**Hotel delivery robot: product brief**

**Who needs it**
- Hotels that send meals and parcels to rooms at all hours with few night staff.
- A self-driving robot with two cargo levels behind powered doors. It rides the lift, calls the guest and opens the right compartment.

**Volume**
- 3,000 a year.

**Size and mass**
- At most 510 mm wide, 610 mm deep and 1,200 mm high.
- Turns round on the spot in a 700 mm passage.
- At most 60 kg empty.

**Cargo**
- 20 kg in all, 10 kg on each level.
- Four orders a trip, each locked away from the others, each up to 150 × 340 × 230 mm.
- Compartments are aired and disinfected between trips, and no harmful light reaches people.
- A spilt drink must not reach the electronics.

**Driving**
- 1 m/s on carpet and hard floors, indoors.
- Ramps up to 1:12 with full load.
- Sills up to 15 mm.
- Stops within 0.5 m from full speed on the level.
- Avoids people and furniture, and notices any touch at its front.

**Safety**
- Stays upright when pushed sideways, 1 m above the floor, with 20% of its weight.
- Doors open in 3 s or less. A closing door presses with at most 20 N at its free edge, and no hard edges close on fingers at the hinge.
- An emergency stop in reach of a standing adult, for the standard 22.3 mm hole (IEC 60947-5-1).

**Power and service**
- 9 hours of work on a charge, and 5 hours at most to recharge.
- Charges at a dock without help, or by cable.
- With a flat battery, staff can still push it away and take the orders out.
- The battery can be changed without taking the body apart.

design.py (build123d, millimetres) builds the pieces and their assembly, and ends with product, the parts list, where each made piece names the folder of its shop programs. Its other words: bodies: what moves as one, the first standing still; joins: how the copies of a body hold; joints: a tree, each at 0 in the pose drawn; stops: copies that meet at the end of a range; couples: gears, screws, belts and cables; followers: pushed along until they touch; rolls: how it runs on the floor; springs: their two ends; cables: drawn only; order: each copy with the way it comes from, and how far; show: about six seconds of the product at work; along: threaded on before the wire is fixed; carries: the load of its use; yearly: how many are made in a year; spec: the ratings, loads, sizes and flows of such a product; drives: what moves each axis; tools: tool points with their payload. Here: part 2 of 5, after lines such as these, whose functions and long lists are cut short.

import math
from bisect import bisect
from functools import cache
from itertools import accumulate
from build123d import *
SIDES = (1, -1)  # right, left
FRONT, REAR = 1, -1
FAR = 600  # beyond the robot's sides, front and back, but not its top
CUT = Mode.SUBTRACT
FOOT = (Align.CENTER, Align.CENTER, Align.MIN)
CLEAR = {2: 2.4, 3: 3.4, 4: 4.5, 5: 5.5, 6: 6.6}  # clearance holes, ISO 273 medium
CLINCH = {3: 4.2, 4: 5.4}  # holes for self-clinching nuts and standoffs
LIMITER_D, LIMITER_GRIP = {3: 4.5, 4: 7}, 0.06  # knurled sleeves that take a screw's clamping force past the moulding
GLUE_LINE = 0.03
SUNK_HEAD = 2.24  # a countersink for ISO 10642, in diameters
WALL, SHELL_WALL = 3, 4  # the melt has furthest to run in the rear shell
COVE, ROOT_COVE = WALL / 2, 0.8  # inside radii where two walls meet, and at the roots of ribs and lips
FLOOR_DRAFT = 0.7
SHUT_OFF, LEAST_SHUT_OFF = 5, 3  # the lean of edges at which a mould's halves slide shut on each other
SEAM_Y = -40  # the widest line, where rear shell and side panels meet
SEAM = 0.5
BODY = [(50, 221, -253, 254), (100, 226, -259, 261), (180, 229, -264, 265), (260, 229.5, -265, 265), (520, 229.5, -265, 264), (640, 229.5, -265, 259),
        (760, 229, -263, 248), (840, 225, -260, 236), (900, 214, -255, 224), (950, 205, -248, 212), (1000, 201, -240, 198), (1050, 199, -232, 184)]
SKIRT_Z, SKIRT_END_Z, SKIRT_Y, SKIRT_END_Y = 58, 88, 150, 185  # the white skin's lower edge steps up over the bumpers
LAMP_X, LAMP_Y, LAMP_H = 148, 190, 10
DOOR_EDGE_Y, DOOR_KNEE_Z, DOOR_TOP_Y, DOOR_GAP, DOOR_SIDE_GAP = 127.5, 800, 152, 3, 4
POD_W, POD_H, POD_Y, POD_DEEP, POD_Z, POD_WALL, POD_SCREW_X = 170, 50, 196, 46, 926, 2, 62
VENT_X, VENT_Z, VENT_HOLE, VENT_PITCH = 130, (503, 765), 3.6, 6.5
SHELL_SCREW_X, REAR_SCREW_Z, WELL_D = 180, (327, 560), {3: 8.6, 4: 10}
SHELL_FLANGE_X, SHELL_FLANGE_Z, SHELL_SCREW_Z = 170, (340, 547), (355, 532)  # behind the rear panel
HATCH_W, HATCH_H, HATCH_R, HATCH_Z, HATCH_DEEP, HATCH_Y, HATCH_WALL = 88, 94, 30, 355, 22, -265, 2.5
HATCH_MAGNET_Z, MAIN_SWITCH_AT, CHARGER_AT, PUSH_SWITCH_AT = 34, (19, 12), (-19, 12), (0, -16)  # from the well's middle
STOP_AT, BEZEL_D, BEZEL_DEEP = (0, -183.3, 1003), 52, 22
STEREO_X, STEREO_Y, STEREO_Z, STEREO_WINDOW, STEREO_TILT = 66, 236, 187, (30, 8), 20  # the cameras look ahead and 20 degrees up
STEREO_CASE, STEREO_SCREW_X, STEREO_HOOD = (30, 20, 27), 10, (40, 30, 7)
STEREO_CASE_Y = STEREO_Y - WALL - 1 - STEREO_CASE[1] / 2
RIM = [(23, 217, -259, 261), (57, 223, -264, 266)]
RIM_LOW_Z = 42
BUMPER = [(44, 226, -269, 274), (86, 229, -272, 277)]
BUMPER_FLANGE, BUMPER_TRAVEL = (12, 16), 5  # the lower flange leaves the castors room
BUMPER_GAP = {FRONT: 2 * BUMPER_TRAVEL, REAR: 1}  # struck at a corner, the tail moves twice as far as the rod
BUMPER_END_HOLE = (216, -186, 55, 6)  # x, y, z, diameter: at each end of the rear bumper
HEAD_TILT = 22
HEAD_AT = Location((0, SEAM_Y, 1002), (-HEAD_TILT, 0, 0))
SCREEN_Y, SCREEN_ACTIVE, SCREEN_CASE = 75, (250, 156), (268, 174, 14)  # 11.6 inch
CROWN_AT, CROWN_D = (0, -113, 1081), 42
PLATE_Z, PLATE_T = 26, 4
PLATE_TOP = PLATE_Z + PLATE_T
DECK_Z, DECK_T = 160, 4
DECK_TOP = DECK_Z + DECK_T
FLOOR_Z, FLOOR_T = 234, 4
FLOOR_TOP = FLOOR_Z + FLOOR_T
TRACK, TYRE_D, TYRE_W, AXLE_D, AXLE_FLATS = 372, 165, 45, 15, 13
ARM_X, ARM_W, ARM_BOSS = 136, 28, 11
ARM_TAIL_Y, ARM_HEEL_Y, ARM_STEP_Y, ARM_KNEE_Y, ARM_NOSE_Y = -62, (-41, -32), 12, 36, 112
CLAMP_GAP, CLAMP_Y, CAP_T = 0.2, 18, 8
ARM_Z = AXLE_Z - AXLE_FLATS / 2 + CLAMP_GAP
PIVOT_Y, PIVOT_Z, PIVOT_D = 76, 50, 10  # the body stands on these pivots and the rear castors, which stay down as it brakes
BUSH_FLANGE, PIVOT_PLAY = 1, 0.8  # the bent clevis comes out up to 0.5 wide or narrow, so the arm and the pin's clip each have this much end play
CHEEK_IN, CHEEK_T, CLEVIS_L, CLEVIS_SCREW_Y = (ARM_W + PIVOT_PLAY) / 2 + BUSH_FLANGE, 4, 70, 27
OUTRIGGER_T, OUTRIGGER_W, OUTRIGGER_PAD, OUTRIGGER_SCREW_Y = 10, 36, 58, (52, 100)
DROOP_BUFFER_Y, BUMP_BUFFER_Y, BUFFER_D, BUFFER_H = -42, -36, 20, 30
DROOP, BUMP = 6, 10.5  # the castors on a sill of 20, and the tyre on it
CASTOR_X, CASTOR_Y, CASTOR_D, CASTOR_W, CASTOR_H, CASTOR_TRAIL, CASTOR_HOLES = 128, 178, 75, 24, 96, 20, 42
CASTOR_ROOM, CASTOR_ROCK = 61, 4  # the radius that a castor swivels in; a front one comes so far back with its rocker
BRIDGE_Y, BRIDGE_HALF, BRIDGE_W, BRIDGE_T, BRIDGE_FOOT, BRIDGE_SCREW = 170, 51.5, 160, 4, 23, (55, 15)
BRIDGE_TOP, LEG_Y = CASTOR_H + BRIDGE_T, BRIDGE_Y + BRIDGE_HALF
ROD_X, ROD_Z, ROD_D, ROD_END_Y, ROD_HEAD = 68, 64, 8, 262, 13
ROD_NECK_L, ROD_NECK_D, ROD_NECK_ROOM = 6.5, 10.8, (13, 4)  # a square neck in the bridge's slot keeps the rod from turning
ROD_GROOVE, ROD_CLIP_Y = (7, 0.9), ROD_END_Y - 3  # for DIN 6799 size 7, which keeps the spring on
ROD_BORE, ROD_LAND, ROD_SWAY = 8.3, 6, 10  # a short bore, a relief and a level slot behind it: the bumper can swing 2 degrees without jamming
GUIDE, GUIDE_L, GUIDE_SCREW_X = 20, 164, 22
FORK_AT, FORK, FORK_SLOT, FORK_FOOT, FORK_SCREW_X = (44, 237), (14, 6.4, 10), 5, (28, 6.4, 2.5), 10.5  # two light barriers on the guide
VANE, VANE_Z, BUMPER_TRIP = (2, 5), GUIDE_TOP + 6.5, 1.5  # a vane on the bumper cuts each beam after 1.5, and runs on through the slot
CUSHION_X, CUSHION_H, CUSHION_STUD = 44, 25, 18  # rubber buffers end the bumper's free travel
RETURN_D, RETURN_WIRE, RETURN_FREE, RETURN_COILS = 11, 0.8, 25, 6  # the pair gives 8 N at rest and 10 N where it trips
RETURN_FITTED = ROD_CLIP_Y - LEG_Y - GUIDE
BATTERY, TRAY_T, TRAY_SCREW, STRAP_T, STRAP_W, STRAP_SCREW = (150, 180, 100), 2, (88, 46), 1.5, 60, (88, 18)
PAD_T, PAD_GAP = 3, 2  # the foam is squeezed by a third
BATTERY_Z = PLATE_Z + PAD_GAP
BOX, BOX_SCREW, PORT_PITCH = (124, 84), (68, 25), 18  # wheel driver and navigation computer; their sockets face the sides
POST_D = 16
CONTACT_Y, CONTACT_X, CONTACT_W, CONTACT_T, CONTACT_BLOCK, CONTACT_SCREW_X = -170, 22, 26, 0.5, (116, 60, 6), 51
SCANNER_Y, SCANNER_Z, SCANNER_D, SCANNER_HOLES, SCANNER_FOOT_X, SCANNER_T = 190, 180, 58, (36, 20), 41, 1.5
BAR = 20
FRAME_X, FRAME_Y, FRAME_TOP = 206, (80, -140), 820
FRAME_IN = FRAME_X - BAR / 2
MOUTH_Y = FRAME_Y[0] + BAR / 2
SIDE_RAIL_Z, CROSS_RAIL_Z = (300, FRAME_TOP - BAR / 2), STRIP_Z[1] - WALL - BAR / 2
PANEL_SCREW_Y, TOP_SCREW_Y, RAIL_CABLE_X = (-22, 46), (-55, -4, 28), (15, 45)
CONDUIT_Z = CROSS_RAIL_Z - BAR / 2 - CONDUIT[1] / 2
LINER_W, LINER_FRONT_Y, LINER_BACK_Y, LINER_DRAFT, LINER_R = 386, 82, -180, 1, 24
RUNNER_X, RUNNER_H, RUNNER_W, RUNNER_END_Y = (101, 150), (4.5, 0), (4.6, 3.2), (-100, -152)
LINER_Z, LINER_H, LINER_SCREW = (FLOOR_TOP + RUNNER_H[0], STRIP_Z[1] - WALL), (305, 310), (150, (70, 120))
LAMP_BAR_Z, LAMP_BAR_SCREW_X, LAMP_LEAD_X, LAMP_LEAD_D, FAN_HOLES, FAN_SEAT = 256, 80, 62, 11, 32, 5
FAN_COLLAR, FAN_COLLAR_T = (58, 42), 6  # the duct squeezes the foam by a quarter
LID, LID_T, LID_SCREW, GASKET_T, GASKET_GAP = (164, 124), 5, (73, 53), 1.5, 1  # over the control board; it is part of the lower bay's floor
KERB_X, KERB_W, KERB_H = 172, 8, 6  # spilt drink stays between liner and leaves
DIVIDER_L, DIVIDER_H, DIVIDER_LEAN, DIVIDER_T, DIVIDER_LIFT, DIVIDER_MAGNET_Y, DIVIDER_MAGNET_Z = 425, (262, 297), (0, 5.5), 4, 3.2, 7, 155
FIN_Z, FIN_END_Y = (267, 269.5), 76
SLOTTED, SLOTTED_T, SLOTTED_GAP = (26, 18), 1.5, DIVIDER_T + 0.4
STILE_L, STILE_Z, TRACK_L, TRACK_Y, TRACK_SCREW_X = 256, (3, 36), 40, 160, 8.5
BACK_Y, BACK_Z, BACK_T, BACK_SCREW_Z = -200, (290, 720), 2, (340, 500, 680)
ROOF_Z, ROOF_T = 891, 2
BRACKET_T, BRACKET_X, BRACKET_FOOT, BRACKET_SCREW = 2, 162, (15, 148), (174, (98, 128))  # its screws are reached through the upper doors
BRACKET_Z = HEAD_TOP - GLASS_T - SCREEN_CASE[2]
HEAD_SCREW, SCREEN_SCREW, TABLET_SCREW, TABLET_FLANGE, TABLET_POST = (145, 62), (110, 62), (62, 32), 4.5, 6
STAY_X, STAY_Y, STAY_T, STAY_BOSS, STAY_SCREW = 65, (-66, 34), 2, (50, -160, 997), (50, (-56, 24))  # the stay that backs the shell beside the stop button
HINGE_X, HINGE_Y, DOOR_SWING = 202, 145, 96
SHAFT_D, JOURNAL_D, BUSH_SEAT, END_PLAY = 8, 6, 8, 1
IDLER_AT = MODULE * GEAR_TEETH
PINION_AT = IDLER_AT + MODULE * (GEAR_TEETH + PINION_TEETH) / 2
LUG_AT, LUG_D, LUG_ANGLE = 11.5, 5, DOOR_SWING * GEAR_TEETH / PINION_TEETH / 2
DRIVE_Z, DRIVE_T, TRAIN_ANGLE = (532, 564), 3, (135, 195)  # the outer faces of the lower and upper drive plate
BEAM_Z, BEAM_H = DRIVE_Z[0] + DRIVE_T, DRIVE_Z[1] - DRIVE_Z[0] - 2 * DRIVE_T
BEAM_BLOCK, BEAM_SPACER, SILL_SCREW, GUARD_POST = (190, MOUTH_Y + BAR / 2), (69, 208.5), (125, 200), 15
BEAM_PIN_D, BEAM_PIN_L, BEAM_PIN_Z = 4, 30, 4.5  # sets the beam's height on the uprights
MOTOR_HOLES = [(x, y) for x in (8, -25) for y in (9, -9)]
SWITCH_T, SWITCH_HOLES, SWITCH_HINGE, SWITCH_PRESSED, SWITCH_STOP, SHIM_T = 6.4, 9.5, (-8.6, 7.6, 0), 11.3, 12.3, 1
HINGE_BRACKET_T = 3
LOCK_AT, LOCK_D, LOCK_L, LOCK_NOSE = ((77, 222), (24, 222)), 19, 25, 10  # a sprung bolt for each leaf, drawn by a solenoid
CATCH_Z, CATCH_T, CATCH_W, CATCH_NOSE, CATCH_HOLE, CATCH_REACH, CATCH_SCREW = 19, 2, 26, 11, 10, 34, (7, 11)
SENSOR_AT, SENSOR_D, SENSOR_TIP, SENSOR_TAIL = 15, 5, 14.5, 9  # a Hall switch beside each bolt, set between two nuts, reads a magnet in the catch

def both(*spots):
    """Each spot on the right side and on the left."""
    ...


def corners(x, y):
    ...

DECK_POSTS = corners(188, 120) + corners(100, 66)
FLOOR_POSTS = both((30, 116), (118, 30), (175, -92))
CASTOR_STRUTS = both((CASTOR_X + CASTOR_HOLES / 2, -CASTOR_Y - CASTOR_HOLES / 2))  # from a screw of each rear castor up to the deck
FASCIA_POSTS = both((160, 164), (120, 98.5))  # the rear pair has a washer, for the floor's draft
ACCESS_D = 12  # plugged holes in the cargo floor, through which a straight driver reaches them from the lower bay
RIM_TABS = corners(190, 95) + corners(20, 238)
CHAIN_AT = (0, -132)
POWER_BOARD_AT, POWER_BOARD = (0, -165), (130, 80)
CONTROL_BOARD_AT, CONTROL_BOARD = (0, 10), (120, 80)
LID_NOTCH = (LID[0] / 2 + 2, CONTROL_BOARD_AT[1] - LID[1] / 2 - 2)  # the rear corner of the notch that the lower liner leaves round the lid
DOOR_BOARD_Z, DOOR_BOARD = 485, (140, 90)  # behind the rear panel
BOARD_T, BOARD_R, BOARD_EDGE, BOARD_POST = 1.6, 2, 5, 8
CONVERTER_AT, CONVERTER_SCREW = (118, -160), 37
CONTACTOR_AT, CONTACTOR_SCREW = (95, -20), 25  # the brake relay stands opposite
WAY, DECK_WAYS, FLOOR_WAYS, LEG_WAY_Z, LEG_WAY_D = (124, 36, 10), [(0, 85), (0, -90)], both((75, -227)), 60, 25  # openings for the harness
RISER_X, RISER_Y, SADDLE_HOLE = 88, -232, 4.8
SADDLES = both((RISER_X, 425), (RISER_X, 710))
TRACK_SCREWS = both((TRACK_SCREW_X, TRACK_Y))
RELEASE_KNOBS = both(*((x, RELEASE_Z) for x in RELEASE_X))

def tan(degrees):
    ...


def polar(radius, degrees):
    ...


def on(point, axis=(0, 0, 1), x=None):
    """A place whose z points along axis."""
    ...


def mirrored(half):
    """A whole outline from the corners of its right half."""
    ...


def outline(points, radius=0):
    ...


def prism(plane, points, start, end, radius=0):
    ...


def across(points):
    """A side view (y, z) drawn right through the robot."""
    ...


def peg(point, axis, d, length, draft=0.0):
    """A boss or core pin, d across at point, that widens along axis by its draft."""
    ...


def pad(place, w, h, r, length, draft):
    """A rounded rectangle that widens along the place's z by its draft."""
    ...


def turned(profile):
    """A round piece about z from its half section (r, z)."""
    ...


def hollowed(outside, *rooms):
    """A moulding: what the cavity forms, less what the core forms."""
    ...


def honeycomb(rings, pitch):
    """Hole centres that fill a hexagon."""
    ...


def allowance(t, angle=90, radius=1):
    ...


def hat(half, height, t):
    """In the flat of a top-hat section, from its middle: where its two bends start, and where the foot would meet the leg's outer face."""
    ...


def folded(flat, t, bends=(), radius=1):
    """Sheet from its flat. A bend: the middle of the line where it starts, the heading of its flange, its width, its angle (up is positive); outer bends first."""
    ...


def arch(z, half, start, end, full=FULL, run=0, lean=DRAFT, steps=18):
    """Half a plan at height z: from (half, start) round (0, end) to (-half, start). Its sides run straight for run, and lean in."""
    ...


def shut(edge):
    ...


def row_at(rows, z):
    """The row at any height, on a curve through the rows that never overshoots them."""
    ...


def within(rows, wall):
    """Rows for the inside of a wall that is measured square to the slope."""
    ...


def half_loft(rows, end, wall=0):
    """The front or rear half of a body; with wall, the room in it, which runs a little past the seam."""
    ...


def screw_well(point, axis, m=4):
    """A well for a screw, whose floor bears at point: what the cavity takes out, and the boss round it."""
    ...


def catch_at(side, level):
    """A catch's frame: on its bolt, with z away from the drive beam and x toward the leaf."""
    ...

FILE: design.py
@cache
def rim_sides():
    ring = lambda rows: Solid.make_loft([Wire([arch(z, half, SEAM_Y, rear), arch(z, half, SEAM_Y, front)]) for z, half, rear, front in rows], ruled=True)
    low, high = RIM[0][0], RIM[1][0]
    with BuildPart() as inside:
        add(ring(within([row_at(RIM, low - 1), row_at(RIM, high + 1)], WALL)))
        for x, y in RIM_TABS:  # tabs under the bottom plate
            heading = (0 if x > 0 else 180) if abs(x) > abs(y) else math.copysign(90, y)
            tab = pad(Location((x, y, PLATE_Z), (0, 0, heading)) * Location((20, 0, 0), (180, 0, 0)), 58, 18, 6, 5, 2)
            add(tab.cut(peg((x, y, low - 2), (0, 0, 1), LIMITER_D[4] - LIMITER_GRIP, 8)), mode=CUT)
    dips = [across([(e * (SKIRT_Y - 3), high + 1), (e * (SKIRT_Y - 2), RIM_LOW_Z), (e * FAR, RIM_LOW_Z), (e * FAR, high + 1)]) for e in (FRONT, REAR)]
    return ring(RIM), inside.part, *dips


def make_base_rim():
    return hollowed(*rim_sides())


@cache
def bumper_sides(end):
    low, high = BUMPER[0][0], BUMPER[1][0]
    gap = BUMPER_GAP[end]
    rows = [row_at(BUMPER, low - 1), row_at(BUMPER, high + 1)]
    taper = lambda wall: across([(end * y, z + s * (wall + tan(FLOOR_DRAFT) * (y - SKIRT_Y))) for y, z, s in ((100, low, 1), (300, low, 1), (300, high, -1), (100, high, -1))])
    wells = [screw_well((x, end * ROD_END_Y, z), (0, end, 0)) for x, z in both((ROD_X, ROD_Z))]
    with BuildPart() as outside:
        add(half_loft(rows, end))
        add(taper(0), mode=Mode.INTERSECT)
        fillet([e for e in outside.edges() if e.length > 500], 4)
        add([cut for cuts, _ in wells for cut in cuts], mode=CUT)
    with BuildPart() as inside:
        add(half_loft(rows, end, WALL))
        add(taper(WALL), mode=Mode.INTERSECT)
        fillet([e for e in inside.edges() if e.length > 500], COVE)
        add(half_loft([within(rows, flange)[k] for k, flange in enumerate(BUMPER_FLANGE)], end))
        add([boss for _, boss in wells], mode=CUT)
        if end == FRONT:  # the vanes for the light barriers
            add([pad(on((x, y + BUMPER_TRIP, VANE_Z), (0, 1, 0)), *VANE, 0, 38, 0.5) for x, y in both(FORK_AT)], mode=CUT)
    tail = across([(0, 0), (end * (SKIRT_Y + gap), 0), (end * (SKIRT_Y + gap), SKIRT_Z), *((end * (SKIRT_END_Y + gap), z) for z in (SKIRT_END_Z, FAR)), (0, FAR)])
    return outside.part, inside.part, tail


def make_front_bumper():
    return hollowed(*bumper_sides(FRONT))


END_HOLES = [((x + s * WALL, y, z), (-s, 0, 0), d, 4 * WALL, "plain") for s, (x, y, z, d) in zip(SIDES, both(BUMPER_END_HOLE))]


def make_rear_bumper():
    return hollowed(*bumper_sides(REAR), bores(END_HOLES))


LAMP_LED, LAMP_PLUG_L = {FRONT: (172, 218), REAR: (175, -224)}, 14


def corner_lamp_blank(end):
    """The light guide at a right corner; turned over, it fits the left."""
    _, half, rear, front = row_at(BODY, SKIRT_END_Z)
    tip = front if end == FRONT else rear
    with BuildSketch() as flat:
        add(Face(shut(arch(0, half + 2, SEAM_Y, tip + 2 * end))))
        add(Face(shut(arch(0, half - 8, SEAM_Y, tip - 8 * end))), mode=CUT)
        with Locations(LAMP_LED[end]):
            Circle(11)
            Circle(2.55, mode=CUT)
        add(outline([(x, end * y) for x, y in ((LAMP_X + SEAM, LAMP_Y + SEAM), (FAR, LAMP_Y + SEAM), (FAR, FAR), (LAMP_X + SEAM, FAR))]), mode=Mode.INTERSECT)
    return flat.sketch, LAMP_H


def make_front_lamp_guide():
    return folded(*corner_lamp_blank(FRONT))


def make_rear_lamp_guide():
    return folded(*corner_lamp_blank(REAR))


def make_service_cover():
    """Its face is z = 0; two posts reach down to the magnets in the well."""
    with BuildPart() as cover:
        add(pad(Location((0, 0, 0), (180, 0, 0)), HATCH_W - 1.2, HATCH_H - 1.2, HATCH_R - 0.6, 2.5, -2))
        for s in SIDES:
            add(peg((0, s * HATCH_MAGNET_Z, -HATCH_DEEP), (0, 0, 1), 9, HATCH_DEEP - 1, 0.7))
            add([peg((0, s * HATCH_MAGNET_Z, -HATCH_DEEP), (0, 0, 1), 6.1, 3 + 2 * GLUE_LINE), peg((0, s * HATCH_MAGNET_Z, -HATCH_DEEP), (0, 0, 1), 5, HATCH_DEEP - 2.5, -0.7)], mode=CUT)
    return cover.part


BEZEL = [(11.15, -BEZEL_DEEP), (16, -BEZEL_DEEP), *((BEZEL_D / 2 - r, z) for r, z in ((6, -1), (4, 1.5), (0.1, 1.5), (0, 0), (3.8, 0))), (17.7, -BEZEL_DEEP - 2), (11.15, -BEZEL_DEEP - 2)]


def make_stop_bezel():
    """The cup that sinks the stop button into the shoulder; its hole is 22.3, IEC 60947-5-1."""
    with BuildPart() as bezel:
        with BuildSketch(Plane.XZ) as section:
            add(outline(BEZEL))
            fillet([section.vertices().sort_by_distance(BEZEL[k])[0] for k in (1, -3)], ROOT_COVE)  # round the floor, and under the flange
        revolve(axis=Axis.Z)
    return bezel.part


@cache
def liner_sides(level):
    """A cargo liner, open to the front; z = 0 is the underside of its lip."""
    high, back, forward = LINER_H[level], (0, -1, 0), (0, 1, 0)
    deep, mouth = LINER_FRONT_Y - LINER_BACK_Y, on((0, LINER_FRONT_Y, high / 2), back)
    fans = both((VENT_X, VENT_Z[level] - LINER_Z[level]))
    fan_screws = [(x + u, z + v) for x, z in fans for u, v in ((FAN_HOLES / 2, -FAN_HOLES / 2), (-FAN_HOLES / 2, FAN_HOLES / 2))]
    lamp_screws, mounts = both((LAMP_BAR_SCREW_X, LAMP_BAR_Z)), both(*((LINER_SCREW[0], z) for z in LINER_SCREW[1]))
    seat_y, mount_y, inner_y = LINER_BACK_Y - FAN_SEAT, BACK_Y + BACK_T, LINER_BACK_Y + WALL
    with BuildPart() as outside:
        add(pad(mouth, LINER_W, high, LINER_R, deep, -LINER_DRAFT))
        fillet(outside.edges().group_by(Axis.Y)[0], 14)
        runner = prism(Plane.XY, mirrored([(RUNNER_W[level] / 2, LINER_FRONT_Y), (0.6, RUNNER_END_Y[level])]), -RUNNER_H[level], 6)
        add([Pos(x, 0, 0) * runner for x, in both(*zip(RUNNER_X))])
        if RUNNER_H[level]:
            fillet([e for e in outside.edges(Select.NEW) if e.center().Y < LINER_FRONT_Y - 1], ROOT_COVE)
        add([*(peg((x, seat_y, z), forward, 6.5, FAN_SEAT + 1, 1) for x, z in fan_screws + lamp_screws),
             *(peg((x, seat_y, z), forward, 41, FAN_SEAT + 1, 1).cut(peg((x, seat_y, z), forward, 37.5, FAN_SEAT + 1, -1)) for x, z in fans),
             *(peg((x, mount_y, z), forward, 7.4, LINER_BACK_Y - mount_y + 1, 0.7) for x, z in mounts)])
        add([*(peg((x, seat_y, z), forward, 2.3, FAN_SEAT + WALL + 1, -0.5) for x, z in fan_screws + lamp_screws),
             *(peg((x, mount_y, z), forward, 2.8, LINER_BACK_Y - mount_y, -0.5) for x, z in mounts),
             peg((LAMP_LEAD_X, inner_y + 1, LAMP_BAR_Z), back, LAMP_LEAD_D, WALL + 2),  # the lamp's plug passes
             *(peg((x + u, inner_y + 1, z + v), back, 4.5, WALL + 2) for x, z in fans for u, v in honeycomb(2, 7.5))], mode=CUT)
    with BuildPart() as inside:
        add(pad(mouth * Pos(0, 0, -1), LINER_W - 2 * WALL, high - 2 * WALL, LINER_R - WALL, deep + 1 - WALL, -LINER_DRAFT))
        fillet(inside.edges().group_by(Axis.Y)[0], 14 - WALL)
        side = DIVIDER_T / 2 + 0.2
        low = across([(inner_y - 1, 0), (inner_y - 1, 11), (60, 5.5), (60, 0)])
        for s in SIDES:  # the divider's groove, along the floor and up the back
            add(prism(Plane.XY, [(s * side, inner_y - 1), (s * (side + 5.6), inner_y - 1), (s * (side + 3.4), 60), (s * (side + 2.2), 60)], 0, 20) & low, mode=CUT)
            add(pad(on((s * (side + 1.1), inner_y + 15, 122), back), 1.8, 234, 0, 17, 0.6), mode=CUT)
        if not level:  # a fin comes down to the divider, which must pass under the drive beam
            add(prism(Plane.XY, mirrored([(2.8, inner_y - 1), (0.55, FIN_END_Y)]), 0, high)
                & across([(inner_y - 1, FIN_Z[0]), (FIN_END_Y, FIN_Z[1]), (FIN_END_Y, high), (inner_y - 1, high)]), mode=CUT)
            fillet(inside.edges(Select.NEW), ROOT_COVE)
    (half, end), run = LID_NOTCH, LINER_FRONT_Y + 10 - LID_NOTCH[1]  # the notch round the floor lid widens toward the mouth
    notch = (prism(Plane.XY, mirrored([LID_NOTCH, (half + run * tan(LEAST_SHUT_OFF), end + run)]), -20, 14, 6)
             & across([(end - 1, 0), (end + run, -run * tan(SHUT_OFF)), (end + run, 20), (end - 1, 20)]))
    return (outside.part, inside.part) if level else (outside.part, inside.part, notch)


def make_lower_liner():
    return hollowed(*liner_sides(0))


def make_upper_liner():
    return hollowed(*liner_sides(1))


# ---------------------------------------------------------------- Chassis

PITCH = {2: 0.4, 3: 0.5, 4: 0.7, 5: 0.8, 6: 1, 8: 1.25}  # metric coarse
UP, DOWN, AHEAD, BEHIND = (0, 0, 1), (0, 0, -1), (0, 1, 0), (0, -1, 0)


def holes(d, *spots):
    """Round holes to take out of a flat. A whole 2, 3, 4, 5 or 6 is a tapped hole."""
    return [Face(Wire.make_circle(d / 2, Plane((x, y, 0)))) for x, y in spots]


def windows(w, h, r, *spots):
    with BuildSketch() as sketch:
        with Locations(*spots):
            RectangleRounded(w, h, r)
    return list(sketch.faces())


def countersink(point, m):
    """For ISO 10642, in an upper face."""
    deep = (SUNK_HEAD - 1) * m / 2
    return peg(Vector(point) - (0, 0, deep), UP, m, deep, 45)


def bores(table):
    """The room that drilled holes take. A row: mouth, way in, size, depth, and "plain", "relief" (ends in the drill's cone), "tapped" (through, or in a port) or "blind" (tapped)."""
    rooms = []
    for point, axis, d, depth, kind in table:
        core, drilled = (d - PITCH[d]) / 2 if kind == "blind" else 0, depth + 3
        tail = [(core, depth), (core, drilled), (0, drilled + 0.6 * core)] if core else [(0, depth + 0.3 * d * (kind == "relief"))]
        rooms.append(on(point, axis) * turned([(0, 0), (d / 2, 0), (d / 2, depth), *tail]))
    return rooms


BRIDGE_SCREWS = [(x, e * BRIDGE_Y + s * (BRIDGE_HALF + BRIDGE_SCREW[1])) for e in (FRONT, REAR) for s in SIDES for x, in both(BRIDGE_SCREW[:1])]
CLEVIS_SCREWS = both(*((ARM_X, PIVOT_Y + s * CLEVIS_SCREW_Y) for s in SIDES))


def bottom_plate_blank():
    with BuildSketch() as flat:
        add(outline(mirrored([(85, -246), (201, -135), (201, 135), (85, 246)]), 8))
        add(holes(2 * CASTOR_ROOM, *both((CASTOR_X, -CASTOR_Y))) + holes(2 * CASTOR_ROOM + CASTOR_ROCK, *both((CASTOR_X, CASTOR_Y - CASTOR_ROCK / 2))), mode=CUT)
        add(windows(110, TYRE_D + 3, 10, *both((TRACK / 2 + 27, 0))), mode=CUT)  # the hub motors come out downward
        add(windows(60, 48, 5, *both((ARM_X + 12, 0))), mode=CUT)  # a key reaches the axle clamps here
        add(windows(86, 78, 5, (0, CONTACT_Y - 11)), mode=CUT)
        add(windows(BATTERY[0] + 3, BATTERY[1] + 2 * TRAY_T + 3, 3, (0, 0)), mode=CUT)  # and so does the battery
        add(holes(CLEAR[6], *DECK_POSTS) + holes(CLEAR[5], *BRIDGE_SCREWS, *CLEVIS_SCREWS) + holes(6, *both((ARM_X, DROOP_BUFFER_Y)))
            + holes(4, *RIM_TABS, *corners(*STRAP_SCREW), *corners(*TRAY_SCREW), *both((CONTACT_SCREW_X, CONTACT_Y)), CHAIN_AT), mode=CUT)
    return flat.sketch, PLATE_T


def make_bottom_plate():
    return folded(*bottom_plate_blank())


def bridge_blank(end):
    """A top hat. The front one carries the computer and the bumper's guide, the rear one the wheel driver and, on two wings, the rear castors."""
    first, second, foot = hat(BRIDGE_HALF, BRIDGE_TOP - PLATE_TOP, BRIDGE_T)
    rod = first + allowance(BRIDGE_T) + BRIDGE_TOP - 2 * BRIDGE_T - ROD_Z
    castor = CASTOR_Y - BRIDGE_Y
    with BuildSketch() as flat:
        RectangleRounded(BRIDGE_W, 2 * (foot + BRIDGE_FOOT), 4)
        if end == REAR:
            add(outline(mirrored([(70, -44), (CASTOR_X + 31, castor - 33), (CASTOR_X + 31, castor + 31)]), 5))
            add(holes(CLEAR[5], *both(*((CASTOR_X + u, castor + v) for u, v in corners(CASTOR_HOLES / 2, CASTOR_HOLES / 2)))), mode=CUT)
            add(holes(LEG_WAY_D, (0, LEG_WAY_Z - ROD_Z - rod)) + holes(7, *both((ROD_X, -rod))), mode=CUT)  # for the dock's leads, and a key to the rear bumper's posts
        add(holes(CLEAR[5], *corners(BRIDGE_SCREW[0], foot + BRIDGE_SCREW[1])) + windows(ROD_SWAY, ROD_BORE, 0.5, *both((ROD_X, rod)))
            + holes(3, *both((GUIDE_SCREW_X, rod)) * (end == FRONT), *corners(*BOX_SCREW)), mode=CUT)
        add(windows(96, 54, 10, (0, 0)), mode=CUT)  # for air
        add(holes(CLEAR[5], *((x, foot + y - LEG_Y) for x, y in RIM_TABS if y > LEG_Y)), mode=CUT)  # over the tips of the rim's screws
    return flat.sketch, BRIDGE_T, [((0, s * y), s * 90, BRIDGE_W, angle) for y, angle in ((second, 90), (first, -90)) for s in SIDES]


def make_castor_bridge():
    return folded(*bridge_blank(REAR))


def make_bumper_bridge():
    return folded(*bridge_blank(FRONT))


def board_holes(size, at=(0, 0)):
    return [(at[0] + u, at[1] + v) for u, v in corners(size[0] / 2 - BOARD_EDGE, size[1] / 2 - BOARD_EDGE)]


SCANNER_FEET = both((SCANNER_FOOT_X, SCANNER_Y - 10), (SCANNER_FOOT_X, SCANNER_Y + 10))
STEREO_SCREWS = both(*((STEREO_X + s * STEREO_SCREW_X, STEREO_CASE_Y) for s in SIDES))
CONVERTER_SCREWS = both(*((CONVERTER_AT[0], CONVERTER_AT[1] + s * CONVERTER_SCREW) for s in SIDES))
CONTACTOR_SCREWS = both(*((CONTACTOR_AT[0], CONTACTOR_AT[1] + s * CONTACTOR_SCREW) for s in SIDES))
DECK_BOARD_POSTS = board_holes(POWER_BOARD, POWER_BOARD_AT) + board_holes(CONTROL_BOARD, CONTROL_BOARD_AT)


def deck_blank():
    with BuildSketch() as flat:
        add(outline(mirrored([(160, -212), (200, -135), (200, 135), (150, 190), (95, 230)]), 8))
        add(windows(110, 144, 10, *both((TRACK / 2 + 28, 0))), mode=CUT)  # wheels
        add(holes(CLEAR[6], *DECK_POSTS) + holes(CLEAR[5], *FLOOR_POSTS, *CASTOR_STRUTS) + holes(6, *both((ARM_X, BUMP_BUFFER_Y))) + windows(*WAY, *DECK_WAYS)
            + holes(4, *FASCIA_POSTS, *CONVERTER_SCREWS, *CONTACTOR_SCREWS) + holes(3, *SCANNER_FEET, *DECK_BOARD_POSTS) + holes(CLEAR[3], *STEREO_SCREWS), mode=CUT)
    return flat.sketch, DECK_T


def make_deck():
    return folded(*deck_blank())


UPRIGHTS = both(*((FRAME_X, y) for y in FRAME_Y))
FLOOR_WINDOW = (CONTROL_BOARD[0] + 16, CONTROL_BOARD[1] + 16, 8)
LID_SCREWS = [(CONTROL_BOARD_AT[0] + x, CONTROL_BOARD_AT[1] + y) for x, y in corners(*LID_SCREW)]


def cargo_floor_blank():
    _, half, rear, front = row_at(BODY, FLOOR_Z)
    with BuildSketch() as flat:
        add(Face(shut(arch(0, half - SEAM, SEAM_Y, front - SEAM))))
        add(outline(mirrored([(FAR, DOOR_EDGE_Y - 3), (FAR, HINGE_Y + 25)])), mode=Mode.INTERSECT)  # two ears close the gap under the leaves' tails
        add(Face(Wire([arch(0, half - 4.5, SEAM_Y, front - 4), arch(0, half - 4.5, SEAM_Y, rear + 5)])))
        add(holes(CLEAR[5], *FLOOR_POSTS, *UPRIGHTS) + holes(BUSH_SEAT, *both((HINGE_X, HINGE_Y))) + windows(*WAY, *FLOOR_WAYS), mode=CUT)
        add(windows(*FLOOR_WINDOW, CONTROL_BOARD_AT) + holes(3, *LID_SCREWS), mode=CUT)  # the control board lifts out here
        add(holes(ACCESS_D, *FASCIA_POSTS) + holes(3, *TRACK_SCREWS), mode=CUT)
    return flat.sketch, FLOOR_T


def make_cargo_floor():
    with BuildPart() as floor:
        add(folded(*cargo_floor_blank()))
        add([countersink((x, y, FLOOR_T), 5) for x, y in FLOOR_POSTS], mode=CUT)
        add([on((x, y, 0), DOWN) * countersink((0, 0, 0), 5) for x, y in UPRIGHTS], mode=CUT)  # flush, so that the fascia slides past
    return floor.part


def floor_lid_blank():
    with BuildSketch() as flat:
        RectangleRounded(*LID, 5)
        add(holes(CLEAR[3], *corners(*LID_SCREW)), mode=CUT)
    return flat.sketch, LID_T


def make_floor_lid():
    with BuildPart() as lid:
        add(folded(*floor_lid_blank()))
        add([countersink((x, y, LID_T), 3) for x, y in corners(*LID_SCREW)], mode=CUT)
    return lid.part


def lid_gasket_blank():
    with BuildSketch() as flat:
        add(floor_lid_blank()[0])
        RectangleRounded(*FLOOR_WINDOW, mode=CUT)
    return flat.sketch, GASKET_T


def make_lid_gasket():
    return folded(*lid_gasket_blank())


def floor_kerb_blank():
    """It makes a tub of the floor round the lid and between the lower liner, whose lip presses into it, and the leaves, and shades the gap under them."""
    _, half, _, front = row_at(BODY, FLOOR_Z)
    with BuildSketch() as flat:
        for inset, mode in ((0, Mode.ADD), (KERB_W, CUT)):
            side, knee, rim = KERB_X + KERB_W / 2 - inset, HINGE_Y + 9 + inset, WALL + 1.5 + inset
            lip, round_x, round_y = LINER_FRONT_Y - SEAM + inset, LID_NOTCH[0] + 4 + KERB_W - inset, LID_NOTCH[1] - 4 - KERB_W + inset
            bay = outline(mirrored([(round_x, round_y), (round_x, lip), (side, lip), (side, knee), (FAR, knee), (FAR, FAR)]))
            add(bay & Face(shut(arch(0, half - rim, SEAM_Y, front - rim))), mode=mode)
    return flat.sketch, KERB_H


def make_floor_kerb():
    return folded(*floor_kerb_blank())


def post(d, length, foot, top):
    """A round spacer, tapped at both ends: each has its thread and depth."""
    with BuildPart() as piece:
        Cylinder(d / 2, length, align=FOOT)
        chamfer(piece.edges().filter_by(GeomType.CIRCLE), 0.5)
        add(bores([((0, 0, 0), UP, *foot, "blind"), ((0, 0, length), DOWN, *top, "blind")]), mode=CUT)
    return piece.part


DECK_POST, FLOOR_POST = (POST_D, DECK_Z - PLATE_TOP, (6, 15), (6, 15)), (POST_D, FLOOR_Z - DECK_TOP, (5, 14), (5, 14))
BEAM_POST, BUMPER_POST = (10, BEAM_H, (4, 8), (4, 8)), (POST_D, ROD_END_Y - LEG_Y, (8, 14), (4, 9))
CASTOR_STRUT = (POST_D, DECK_Z - BRIDGE_TOP, (5, 14), (5, 14))


def make_bumper_post():
    return post(*BUMPER_POST)


def make_deck_post():
    return post(*DECK_POST)


def make_floor_post():
    return post(*FLOOR_POST)


def make_beam_spacer():
    return post(*BEAM_POST)


def make_castor_strut():
    return post(*CASTOR_STRUT)

def stop_face(y, z, angle):
    """The level on the arm that meets the rear edge of a buffer's tip when the wheel has risen by that angle."""
    cos, sin = polar(1, angle)
    return round(PIVOT_Z - ARM_Z + (z - PIVOT_Z) * cos + (y - BUFFER_D / 2 - PIVOT_Y) * sin, 1)


ARM_SLOT, ARM_BUSH, ARM_TAP, ARM_SEAT = (AXLE_D + 0.2, AXLE_FLATS - CLAMP_GAP), 12, 14, CASTOR_H - ARM_Z
ARM_H, ARM_HEEL = stop_face(BUMP_BUFFER_Y, DECK_Z - BUFFER_H, BUMP), stop_face(DROOP_BUFFER_Y, PLATE_TOP + BUFFER_H, -DROOP)


def arm_outline():
    """From the side: a tail between the buffers, level over the axle, a lobe down to the pivot, and a seat for the outrigger."""
    sole, lobe = PIVOT_Z - ARM_BOSS - ARM_Z, ARM_BOSS + 1
    with BuildSketch() as side:
        add(outline([(ARM_TAIL_Y, ARM_HEEL), (ARM_HEEL_Y[0], ARM_HEEL), (ARM_HEEL_Y[1], 0), (ARM_KNEE_Y, 0), (PIVOT_Y - lobe, sole), (PIVOT_Y + lobe, sole),
                     (ARM_NOSE_Y, 0), (ARM_NOSE_Y, ARM_SEAT), (ARM_KNEE_Y, ARM_SEAT), (ARM_STEP_Y, ARM_H), (ARM_TAIL_Y, ARM_H)]))
        fillet(side.vertices().filter_by_position(Axis.X, ARM_TAIL_Y + 1, ARM_NOSE_Y - 1), ARM_BOSS)
    return side.sketch


def make_swing_arm():
    """z = 0 is its underside at the axle, y = 0 the axle."""
    with BuildPart() as arm:
        extrude(Plane.YZ * arm_outline(), amount=ARM_W / 2, both=True)
        Box(ARM_W, *ARM_SLOT, align=FOOT, mode=CUT)  # takes the axle's flats
        add(bores([((-ARM_W / 2, PIVOT_Y, PIVOT_Z - ARM_Z), (1, 0, 0), ARM_BUSH, ARM_W, "plain"), *(((0, s * CLAMP_Y, 0), UP, 6, ARM_TAP, "blind") for s in SIDES),
                   *(((0, y, ARM_SEAT), DOWN, 6, ARM_TAP, "blind") for y in OUTRIGGER_SCREW_Y)]), mode=CUT)
        chamfer([e for e in arm.edges().filter_by(GeomType.CIRCLE) if abs(e.radius - ARM_BUSH / 2) < 0.01], 0.5)
    return arm.part


def outrigger_blank():
    """It carries the right front castor ahead of its arm; turned over, the left. x = 0 is the arm's middle."""
    x, pad_half, half, tail = CASTOR_X - ARM_X, OUTRIGGER_PAD / 2, OUTRIGGER_W / 2, OUTRIGGER_SCREW_Y[0] - 12
    edges = [[(s * half, tail), (s * half, ARM_NOSE_Y), (x + s * pad_half, CASTOR_Y - pad_half), (x + s * pad_half, CASTOR_Y + pad_half)] for s in SIDES]
    with BuildSketch() as flat:
        add(outline(edges[0] + edges[1][::-1], 6))
        add(holes(CLEAR[6], *((0, y) for y in OUTRIGGER_SCREW_Y)) + holes(5, *((x + u, CASTOR_Y + v) for u, v in corners(CASTOR_HOLES / 2, CASTOR_HOLES / 2))), mode=CUT)
    return flat.sketch, OUTRIGGER_T


def make_outrigger():
    return folded(*outrigger_blank())


def axle_cap_blank():
    with BuildSketch() as flat:
        RectangleRounded(ARM_W, 2 * CLAMP_Y + 20, 4)
        add(holes(CLEAR[6], (0, CLAMP_Y), (0, -CLAMP_Y)), mode=CUT)
    return flat.sketch, CAP_T


def make_axle_cap():
    return folded(*axle_cap_blank())


def pivot_clevis_blank():
    """A channel on the bottom plate, whose cheeks hold the arm's pin."""
    start = CHEEK_IN - CHEEK_T
    knee = start + allowance(CHEEK_T)
    pin = knee + PIVOT_Z - PLATE_TOP - 2 * CHEEK_T
    with BuildSketch() as flat:
        add(outline(mirrored([(knee + 12, -CLEVIS_L / 2), (pin + 13, -12), (pin + 13, 12), (knee + 12, CLEVIS_L / 2)]), 4))
        add(holes(PIVOT_D, *both((pin, 0))) + holes(CLEAR[5], *((0, s * CLEVIS_SCREW_Y) for s in SIDES)), mode=CUT)
    return flat.sketch, CHEEK_T, [((s * start, 0), 90 - s * 90, CLEVIS_L, 90) for s in SIDES]


def make_pivot_clevis():
    return folded(*pivot_clevis_blank())


PIN_GRIP, PIN_R = 2 * (CHEEK_IN + CHEEK_T) + PIVOT_PLAY, PIVOT_D / 2 - 0.025
PIN_GROOVE = (8, 1.1)  # for DIN 6799 size 8
PIVOT_PIN = [(0, PIN_GRIP + 4), (PIN_R - 0.8, PIN_GRIP + 4), (PIN_R, PIN_GRIP + 3.2), (PIN_R, 0), (7, 0), (7, -2.5), (0, -2.5)]


def make_pivot_pin():
    with BuildPart() as pin:
        add(turned(PIVOT_PIN))
        add(turned([(r, PIN_GRIP + z) for r, z in ((PIN_GROOVE[0] / 2, 0), (6, 0), (6, PIN_GROOVE[1]), (PIN_GROOVE[0] / 2, PIN_GROOVE[1]))]), mode=CUT)
    return pin.part


def tube(outer, bore, length):
    return turned([(bore / 2, 0), (outer / 2, 0), (outer / 2, length), (bore / 2, length)])


ROD_L, ROD_R, ROD_GROOVE_Z = ROD_END_Y - LEG_Y + BRIDGE_T, ROD_D / 2 - 0.05, ROD_CLIP_Y - LEG_Y + BRIDGE_T
ROD_HOLES = [((0, 0, ROD_L), DOWN, 4, 9, "blind")]
BUMPER_ROD = [(0, ROD_L), (ROD_R - 0.4, ROD_L), (ROD_R, ROD_L - 0.4), (ROD_R, ROD_NECK_L), (ROD_NECK_D / 2, ROD_NECK_L), (ROD_NECK_D / 2, 0),
              (ROD_HEAD / 2, 0), (ROD_HEAD / 2, -3), (0, -3)]


def headed_rod():
    with BuildPart() as blank:
        add(turned(BUMPER_ROD))
        with BuildSketch():
            Circle(ROD_HEAD)
            Rectangle(ROD_D, ROD_D, mode=CUT)
        extrude(amount=ROD_NECK_L, mode=CUT)
    return blank.part


def make_bumper_rod():
    with BuildPart() as rod:
        add(headed_rod())
        add([Pos(0, 0, ROD_GROOVE_Z) * tube(ROD_HEAD, *ROD_GROOVE), *bores(ROD_HOLES)], mode=CUT)
    return rod.part


def make_bumper_spring():
    return tube(RETURN_D, RETURN_D - 2 * RETURN_WIRE, RETURN_FITTED)


FORK_SCREWS = both(*((FORK_AT[0] + s * FORK_SCREW_X, FORK_AT[1]) for s in SIDES))
GUIDE_HOLES = [*(((x, y - LEG_Y - GUIDE / 2, GUIDE / 2), DOWN, 3, 8, "blind") for x, y in FORK_SCREWS),
               *(((x, GUIDE / 2, 0), BEHIND, 6, GUIDE, "tapped") for x, in both((CUSHION_X,))),
               *(((x, -GUIDE / 2, 0), AHEAD, d, GUIDE, "plain") for x, d in both((ROD_X, ROD_BORE), (GUIDE_SCREW_X, CLEAR[3]))),
               *(((x, -GUIDE / 2, 0), AHEAD, *size, "relief") for x, in both((ROD_X,)) for size in ((ROD_SWAY, GUIDE - ROD_LAND), ROD_NECK_ROOM))]


def make_bumper_guide():
    with BuildPart() as guide:
        Box(GUIDE_L, GUIDE, GUIDE)
        add(bores(GUIDE_HOLES), mode=CUT)
    return guide.part


def battery_tray_blank():
    """A hatch under the bottom plate; its lips stand up through the window."""
    half, lip = BATTERY[1] / 2 + 0.5 - TRAY_T, BATTERY[0] - 4
    with BuildSketch() as flat:
        RectangleRounded(lip, 2 * (half + allowance(TRAY_T) + 16), 3)
        RectangleRounded(2 * TRAY_SCREW[0] + 16, 2 * TRAY_SCREW[1] + 16, 3)
        add(holes(CLEAR[4], *corners(*TRAY_SCREW)) + holes(CLEAR[5], *corners(*STRAP_SCREW)), mode=CUT)
    return flat.sketch, TRAY_T, [((0, s * half), s * 90, lip, 90) for s in SIDES]


def make_battery_tray():
    return folded(*battery_tray_blank())


STRAP_Z = BATTERY_Z + BATTERY[2] + PAD_GAP


def battery_strap_blank():
    half = BATTERY[0] / 2 + 0.3 + STRAP_T
    first, second, foot = hat(half, STRAP_Z + STRAP_T - PLATE_TOP, STRAP_T)
    screw = foot + STRAP_SCREW[0] - half
    with BuildSketch() as flat:
        RectangleRounded(2 * screw + 16, STRAP_W, 3)
        add(holes(CLEAR[4], *corners(screw, STRAP_SCREW[1])), mode=CUT)
    return flat.sketch, STRAP_T, [((s * x, 0), 90 - s * 90, STRAP_W, angle) for x, angle in ((second, 90), (first, -90)) for s in SIDES]


def make_battery_strap():
    return folded(*battery_strap_blank())


PAD, PAD_X = (30, STRAP_W, 5), 55  # near the strap's legs, where they don't bow it


def make_battery_pad():
    return folded(windows(*PAD, (0, 0))[0], PAD_T)


def contact_block_blank():
    with BuildSketch() as flat:
        RectangleRounded(*CONTACT_BLOCK[:2], 5)
        add(holes(CLEAR[4], *both((CONTACT_SCREW_X, 0))) + holes(CLEAR[3], *CONTACT_BOLTS), mode=CUT)
    return flat.sketch, CONTACT_BLOCK[2]


CONTACT_ROOT, CONTACT_PITCH = 20, 14
CONTACT_BOLTS = both(*((CONTACT_X + s * CONTACT_PITCH / 2, CONTACT_ROOT) for s in SIDES))


def make_contact_block():
    return folded(*contact_block_blank())


def charging_contact_blank():
    """A spring leaf that hangs 7 lower than any screw; its turned-up tip rides onto the dock's bar, which lifts it by 4 against 2 N. Off the dock it presses nothing."""
    with BuildSketch() as flat:
        with Locations((0, -32)):
            RectangleRounded(CONTACT_W, 76, 3)
        add(holes(CLEAR[3], *both((CONTACT_PITCH / 2, 0))), mode=CUT)
    return flat.sketch, CONTACT_T, [((0, -57), -90, CONTACT_W, 55), ((0, -7), -90, CONTACT_W, -18)], 2.5


def make_charging_contact():
    return folded(*charging_contact_blank())


def scanner_bracket_blank():
    half = SCANNER_D / 2 + 2
    first, second, foot = hat(half, SCANNER_Z - DECK_TOP, SCANNER_T)
    screw = foot + SCANNER_FOOT_X - half
    with BuildSketch() as flat:
        RectangleRounded(2 * screw + 12, 34, 3)
        add(holes(CLEAR[3], *corners(screw, 10), *corners(SCANNER_HOLES[0] / 2, SCANNER_HOLES[1] / 2)), mode=CUT)
    return flat.sketch, SCANNER_T, [((s * x, 0), 90 - s * 90, 34, angle) for x, angle in ((second, 90), (first, -90)) for s in SIDES]


def make_scanner_bracket():
    return folded(*scanner_bracket_blank())


def bare_board(size):
    with BuildSketch() as flat:
        RectangleRounded(*size, BOARD_R)
        add(holes(3.2, *board_holes(size)), mode=CUT)
    return folded(flat.sketch, BOARD_T)


def make_power_board():
    return bare_board(POWER_BOARD)


def make_control_board():
    return bare_board(CONTROL_BOARD)


def make_door_board():
    return bare_board(DOOR_BOARD)


# ---------------------------------------------------------------- Frame

def bar_section():
    """The 20 x 20 extrusion: a port for M5 in the middle, and webs that take cross holes."""
    with BuildSketch() as section:
        RectangleRounded(BAR, BAR, 1)
        Circle(2.1, mode=CUT)
        with GridLocations(12, 12, 2, 2):
            RectangleRounded(4.5, 4.5, 1, mode=CUT)
    return section.sketch


def bar(length, table):
    with BuildPart() as piece:
        extrude(bar_section(), amount=length)
        add(bores(table), mode=CUT)
    return piece.part


def cross_holes(axis, d, places, kind="plain"):
    return [(tuple(Vector(axis) * (-BAR / 2) + (0, 0, z)), axis, d, BAR, kind) for z in places]


def ports(*ends):
    return [((0, 0, z), DOWN if z else UP, 5, 14, "tapped") for z in ends]


UPRIGHT_L, SIDE_RAIL_L, SIDE_RAIL_Y = FRAME_TOP - FLOOR_TOP, FRAME_Y[0] - FRAME_Y[1] - BAR, FRAME_Y[1] + BAR / 2
UPRIGHT_HOLES = ports(0) + cross_holes(AHEAD, CLEAR[5], [z - FLOOR_TOP for z in SIDE_RAIL_Z]) + cross_holes((1, 0, 0), CLEAR[5], [CROSS_RAIL_Z - FLOOR_TOP])
FRONT_UPRIGHT = (UPRIGHT_L, UPRIGHT_HOLES + cross_holes(AHEAD, CLEAR[5], [BEAM_Z + BEAM_H / 2 - FLOOR_TOP]) + cross_holes(AHEAD, BEAM_PIN_D, [BEAM_Z + BEAM_PIN_Z - FLOOR_TOP]))
REAR_UPRIGHT = (UPRIGHT_L, UPRIGHT_HOLES + cross_holes((1, 0, 0), CLEAR[4], [z - FLOOR_TOP for z in BACK_SCREW_Z]))
SIDE_RAIL = (SIDE_RAIL_L, ports(0, SIDE_RAIL_L) + cross_holes((1, 0, 0), CLEAR[3], [y - SIDE_RAIL_Y for y in PANEL_SCREW_Y])
             + cross_holes(AHEAD, 4, [y - SIDE_RAIL_Y for y in TOP_SCREW_Y], "tapped"))
CROSS_RAIL = (2 * FRAME_IN, ports(0, 2 * FRAME_IN))


def make_front_upright():
    return bar(*FRONT_UPRIGHT)


def make_rear_upright():
    return bar(*REAR_UPRIGHT)


def make_side_rail():
    return bar(*SIDE_RAIL)


def make_cross_rail():
    return bar(*CROSS_RAIL)


LINER_SCREWS = both(*((LINER_SCREW[0], base + z) for base in LINER_Z for z in LINER_SCREW[1]))


def back_plate_blank():
    """Its flat is seen from behind, with y as the height."""
    start = FRAME_IN - 2 * BACK_T
    screw = start + allowance(BACK_T) + FRAME_Y[1] - BACK_Y - 2 * BACK_T
    middle, high = sum(BACK_Z) / 2, BACK_Z[1] - BACK_Z[0]
    with BuildSketch() as flat:
        add(windows(2 * screw + BAR, high, 5, (0, middle)))
        add(holes(CLINCH[4], *both(*((screw, z) for z in BACK_SCREW_Z), *((SHELL_SCREW_X, z) for z in SHELL_SCREW_Z + REAR_SCREW_Z))) + holes(3.9, *LINER_SCREWS)
            + holes(CLINCH[3], *board_holes(DOOR_BOARD, (0, DOOR_BOARD_Z))) + holes(SADDLE_HOLE, *SADDLES) + holes(CLEAR[5], *RELEASE_KNOBS), mode=CUT)
        add(windows(256, 100, 15, (0, 365)) + windows(84, 156, 15, *both((120, 512))) + windows(136, 24, 6, (0, CONDUIT_Z - 3))
            + windows(104, 64, 12, (0, DOOR_BOARD_Z)) + windows(260, 90, 12, (0, 650))
            + windows(30, 64, 12, *both(*((screw - 27, z) for z in (382, 458, 628)))), mode=CUT)  # for air and cables
        add(windows(2 * BAR + 2, BAR + 2, 1, *both((screw + BAR / 2, CROSS_RAIL_Z))), mode=CUT)
    return flat.sketch, BACK_T, [((s * start, middle), 90 - s * 90, high, -90) for s in SIDES]


def make_back_plate():
    return folded(*back_plate_blank())


ROOF_FOOT_Z, POD_CAMERA_SCREW_X = FRAME_TOP + HINGE_BRACKET_T, 22.5
BRACKET_FEET = both(*((BRACKET_SCREW[0], y) for y in BRACKET_SCREW[1]))
STAY_FEET = both(*((STAY_SCREW[0], y) for y in STAY_SCREW[1]))


def top_plate_blank():
    first, second, foot = hat(FRAME_IN, ROOF_Z + ROOF_T - ROOF_FOOT_Z, ROOF_T)
    tab = POD_Y - 2 * ROOF_T
    pod = tab + allowance(ROOF_T) + POD_Z - ROOF_Z - 2 * ROOF_T
    middle, deep, tab_w = 10, 156, 144
    with BuildSketch() as flat:
        add(windows(2 * (foot + BAR), deep, 3, (0, middle)) + windows(tab_w, 100, 4, (0, pod + 12 - 50)))
        add(outline(mirrored([(184, middle), (184, 140), (140, tab - 4)]), 6))
        add(holes(CLEAR[4], *both(*((foot + BAR / 2, y) for y in TOP_SCREW_Y)), *BRACKET_FEET) + holes(CLINCH[4], *STAY_FEET)
            + holes(CLEAR[3], *both((POD_SCREW_X, pod), (POD_CAMERA_SCREW_X, pod))) + holes(14, (0, pod)) + holes(CLINCH[3], *TRACK_SCREWS), mode=CUT)
    return flat.sketch, ROOF_T, [((0, tab), 90, tab_w, 90), *(((s * x, middle), 90 - s * 90, deep, angle) for x, angle in ((second, 90), (first, -90)) for s in SIDES)]


def make_top_plate():
    return folded(*top_plate_blank())


def shell_stay_blank():
    """A channel on the top plate; its two cheeks lean back, and end in tabs that the rear shell is screwed to."""
    first, bend, (x, y, z), tab = STAY_X - 2 * STAY_T, allowance(STAY_T), STAY_BOSS, 24
    knee, tab_start = first + bend + 8, y + 2 * STAY_T
    boss = first + bend + z - ROOF_Z - ROOF_T - 2 * STAY_T
    screw = tab_start - bend - (STAY_X - x - 2 * STAY_T)
    low, high = boss - tab / 2, boss + tab / 2
    with BuildSketch() as flat:
        add(outline(mirrored([(knee, STAY_Y[0]), (low, tab_start + 6), (low, screw - 8), (high, screw - 8), (high, tab_start + 16), (knee + 12, STAY_Y[1])]), 3))
        add(holes(CLEAR[4], *STAY_FEET) + holes(3.9, *both((boss, screw))), mode=CUT)
    return flat.sketch, STAY_T, [*(((s * boss, tab_start), -90, tab, 90) for s in SIDES),
                                 *(((s * first, sum(STAY_Y) / 2), 90 - s * 90, STAY_Y[1] - STAY_Y[0], 90) for s in SIDES)]


def make_shell_stay():
    return folded(*shell_stay_blank())


def fan_collar_blank():
    with BuildSketch() as flat:
        RectangleRounded(FAN_COLLAR[0], FAN_COLLAR[0], 6)
        RectangleRounded(FAN_COLLAR[1], FAN_COLLAR[1], 4, mode=CUT)
    return flat.sketch, FAN_COLLAR_T


def make_fan_collar():
    return folded(*fan_collar_blank())


def hinge_bracket_blank():
    """It reaches the upper leaf's shaft round the sweep of the leaf's tail; the origin is the hinge."""
    rail, tail = FRAME_X - HINGE_X, TOP_SCREW_Y[0] - HINGE_Y - 13
    with BuildSketch() as flat:
        add(outline([(rail - 10, tail), (rail + 10, tail), (rail + 10, -48), (-10, -26), (-24, -11), (-24, -6.5), (6.5, -6.5), (6.5, 7), (-38, 7), (-38, -17), (rail - 10, -54)], 2))
        add(holes(BUSH_SEAT, (0, 0)) + holes(CLEAR[4], *((rail, y - HINGE_Y) for y in TOP_SCREW_Y)), mode=CUT)
    return flat.sketch, HINGE_BRACKET_T


def make_hinge_bracket():
    return folded(*hinge_bracket_blank())


CROWN_TAB_Y, CROWN_SCREW_X = -12, 11
CROWN_SEAT = (HEAD_AT * Pos(0, CROWN_TAB_Y, BRACKET_Z - 2 * BRACKET_T)).position + (0, 0, 2 * BRACKET_T)  # where the camera's tab turns level


def screen_bracket_blank():
    """In the head's frame. Its legs end in level feet on the top plate, and a tab behind carries the ceiling camera."""
    first, bend = BRACKET_X - 2 * BRACKET_T, allowance(BRACKET_T)
    knee, (near, far) = ROOF_Z + ROOF_T + 2 * BRACKET_T, BRACKET_FOOT

    def leg(y, z):
        p = (HEAD_AT.inverse() * Pos(0, y, z)).position
        return first + bend + BRACKET_Z - 2 * BRACKET_T - p.Z, p.Y

    screw = knee - bend - (BRACKET_SCREW[0] - BRACKET_X - BRACKET_T)
    camera = CROWN_TAB_Y - allowance(BRACKET_T, HEAD_TILT) - (CROWN_SEAT.Y - CROWN_AT[1])
    hip = first + bend + 8
    with BuildSketch() as flat:
        add(windows(2 * first - 8, 144, 6, (0, SCREEN_Y)) + windows(40, 130, 5, (0, camera - 18 + 65)))
        add(outline(mirrored([(hip, 35), leg(near, knee + 8), leg(near, screw - 8), leg(far, screw - 8), leg(far, knee + 8), (hip, 125)]), 3))
        add(holes(3.9, *((x, SCREEN_Y + y) for x, y in corners(*HEAD_SCREW))) + holes(CLINCH[3], *((x, SCREEN_Y + y) for x, y in corners(*TABLET_SCREW)))
            + holes(CLEAR[3], *((x, SCREEN_Y + y) for x, y in corners(*SCREEN_SCREW)), *both((CROWN_SCREW_X, camera)))
            + holes(CLINCH[4], *both(*(leg(y, screw) for y in BRACKET_SCREW[1]))) + windows(64, 96, 10, *both((108, SCREEN_Y)))
            + holes(70, *both(leg(68, knee + 54))), mode=CUT)
    foot = leg((near + far) / 2, knee)
    return flat.sketch, BRACKET_T, [((0, CROWN_TAB_Y), -90, 40, -HEAD_TILT), *(((s * foot[0], foot[1]), 90 - s * (90 - HEAD_TILT), far - near, 90) for s in SIDES),
                                    *(((s * first, 80), 90 - s * 90, 90, -90) for s in SIDES)]


def make_screen_bracket():
    return folded(*screen_bracket_blank())


def divider_blank(level):
    """Its foot follows the liner's draft, its front the leaves, and a notch clears the lamp."""
    high, lamp = DIVIDER_H[level], (12, LAMP_BAR_Z - DIVIDER_LIFT - 10)
    with BuildSketch() as flat:
        add(outline([(0, 4.5), (4.5 / tan(LINER_DRAFT), 0), (DIVIDER_L, 0), (DIVIDER_L - high * tan(DIVIDER_LEAN[level]), high), (lamp[0], high), lamp, (0, lamp[1])]))
        fillet(flat.vertices().filter_by_position(Axis.Y, 10, FAR), 3)
        fillet(flat.vertices().sort_by_distance((0, 0))[0], 16)
        add(holes(6.2, (DIVIDER_MAGNET_Y, DIVIDER_MAGNET_Z)), mode=CUT)  # the sensor's magnet
    return flat.sketch, DIVIDER_T


def make_lower_divider():
    return folded(*divider_blank(0))


def make_upper_divider():
    return folded(*divider_blank(1))


def slotted_section():
    """The corners of a flange on y = 0 with two legs."""
    (wide, high), inner, outer = SLOTTED, SLOTTED_GAP / 2, SLOTTED_GAP / 2 + SLOTTED_T
    return mirrored([(wide / 2, 0), (wide / 2, SLOTTED_T), (outer, SLOTTED_T), (outer, high), (inner + 0.6, high), (inner, high - 2), (inner, SLOTTED_T)])


TRACK_HOLES = [((x, 0, TRACK_L / 2), AHEAD, CLEAR[3], SLOTTED_T, "plain") for x, in both((TRACK_SCREW_X,))]


def make_divider_stile():
    with BuildPart() as stile:
        extrude(outline(slotted_section()), amount=STILE_L)
    return stile.part


def make_divider_track():
    with BuildPart() as track:
        extrude(outline(slotted_section()), amount=TRACK_L)
        add(bores(TRACK_HOLES), mode=CUT)
    return track.part


# ---------------------------------------------------------------- Door drives

def train_at(side, level):
    """A drive's frame: on the hinge, in the outer face of its plate, with z away from the plate and x along the gear train."""
    x, y = polar(1, TRAIN_ANGLE[level])
    return on((side * HINGE_X, HINGE_Y, DRIVE_Z[level]), (DOWN, UP)[level], (side * x, y, 0))


MOTOR_AT = Location((PINION_AT, 0, -DRIVE_T), (0, 0, 180))


def switch_at(hand):
    """In a drive's frame, the switch that the pinion's lug reaches when it turns that way. The lug slides along the lever, so a leaf that is pushed on can't crush it."""
    return Location((PINION_AT, 0, SHIM_T + SWITCH_T / 2), (90 - hand * 90, 0, 0)) * Rot(0, 0, LUG_ANGLE) * Location((LUG_AT + 10.5, -3.5, 0), (0, 0, 90))


def motor_screws(side, level):
    return [train_at(side, level) * MOTOR_AT * Pos(x, y, DRIVE_T) for x, y in MOTOR_HOLES]


def switch_screws(side, level):
    return [train_at(side, level) * Pos((switch_at(hand) * Pos(s * SWITCH_HOLES / 2, 0, 0)).position + (0, 0, SWITCH_T / 2)) for hand in SIDES for s in SIDES]


def sensor_at(side, level):
    """A Hall switch's place, on the inner face of its drive plate."""
    return catch_at(side, level) * Pos(SENSOR_AT, 0, -CATCH_Z - DRIVE_T)


def plan(places):
    return [(p.position.X, p.position.Y) for p in places]


def drive_plate_blank(level):
    edge = FRAME_X + BAR / 2
    sweep = [] if level else [(186, MOUTH_Y + BAR), (171, 124), (171, 134), (211, 134)]  # the lower leaf's tail swings through here
    with BuildSketch() as flat:
        add(outline(mirrored([(72, 188), (72, MOUTH_Y + 1), (edge, MOUTH_Y + 1), (edge, MOUTH_Y + BAR), *sweep, (211, 160), (195, 195), (148, 240)]), 3))
        motor, = plan([train_at(1, level) * MOTOR_AT])
        for s, spot in zip(SIDES, both(motor)):  # each motor slides out along a slot
            with Locations(Location(spot, 90 + s * (TRAIN_ANGLE[level] - 90))):
                Circle(5.5, mode=CUT)
                Rectangle(96, JOURNAL_D + 1, align=(Align.MIN, Align.CENTER), mode=CUT)
        add(holes(LOCK_NOSE + 0.3, *both(LOCK_AT[level])) + holes(LOCK_D + 1, *both(LOCK_AT[1 - level])), mode=CUT)  # each solenoid comes out through the other plate
        add(holes(SENSOR_D + 0.2, *both(*plan([sensor_at(1, level)]))), mode=CUT)
        add(holes(BUSH_SEAT, *both((HINGE_X, HINGE_Y))) + holes(5, *both(*plan([train_at(1, level) * Pos(IDLER_AT, 0, 0)]))) + holes(CLEAR[3], *both(*plan(motor_screws(1, level))))
            + holes(2, *both(*plan(switch_screws(1, level)))) + holes(CLEAR[4], *both(BEAM_BLOCK, BEAM_SPACER)) + holes(3, *both(SILL_SCREW) * level), mode=CUT)
    return flat.sketch, DRIVE_T


def drive_plate(level):
    with BuildPart() as plate:
        add(folded(*drive_plate_blank(level)))
        add([countersink((x, y, DRIVE_T), 3) for x, y in both(*plan(motor_screws(1, level)))], mode=CUT)
    return plate.part


def make_lower_drive_plate():
    return drive_plate(0)


def make_upper_drive_plate():
    return drive_plate(1)


BLOCK_W = 35
BLOCK_X = FRAME_X + BAR / 2 - BLOCK_W / 2
BLOCK_HOLES = [((FRAME_X - BLOCK_X, -BAR / 2, BEAM_H / 2), AHEAD, 5, BAR, "tapped"), ((FRAME_X - BLOCK_X, -BAR / 2, BEAM_PIN_Z), AHEAD, BEAM_PIN_D, BAR, "plain"),
               ((BEAM_BLOCK[0] - BLOCK_X, 0, 0), UP, 4, 8, "blind"), ((BEAM_BLOCK[0] - BLOCK_X, 0, BEAM_H), DOWN, 4, 8, "blind")]
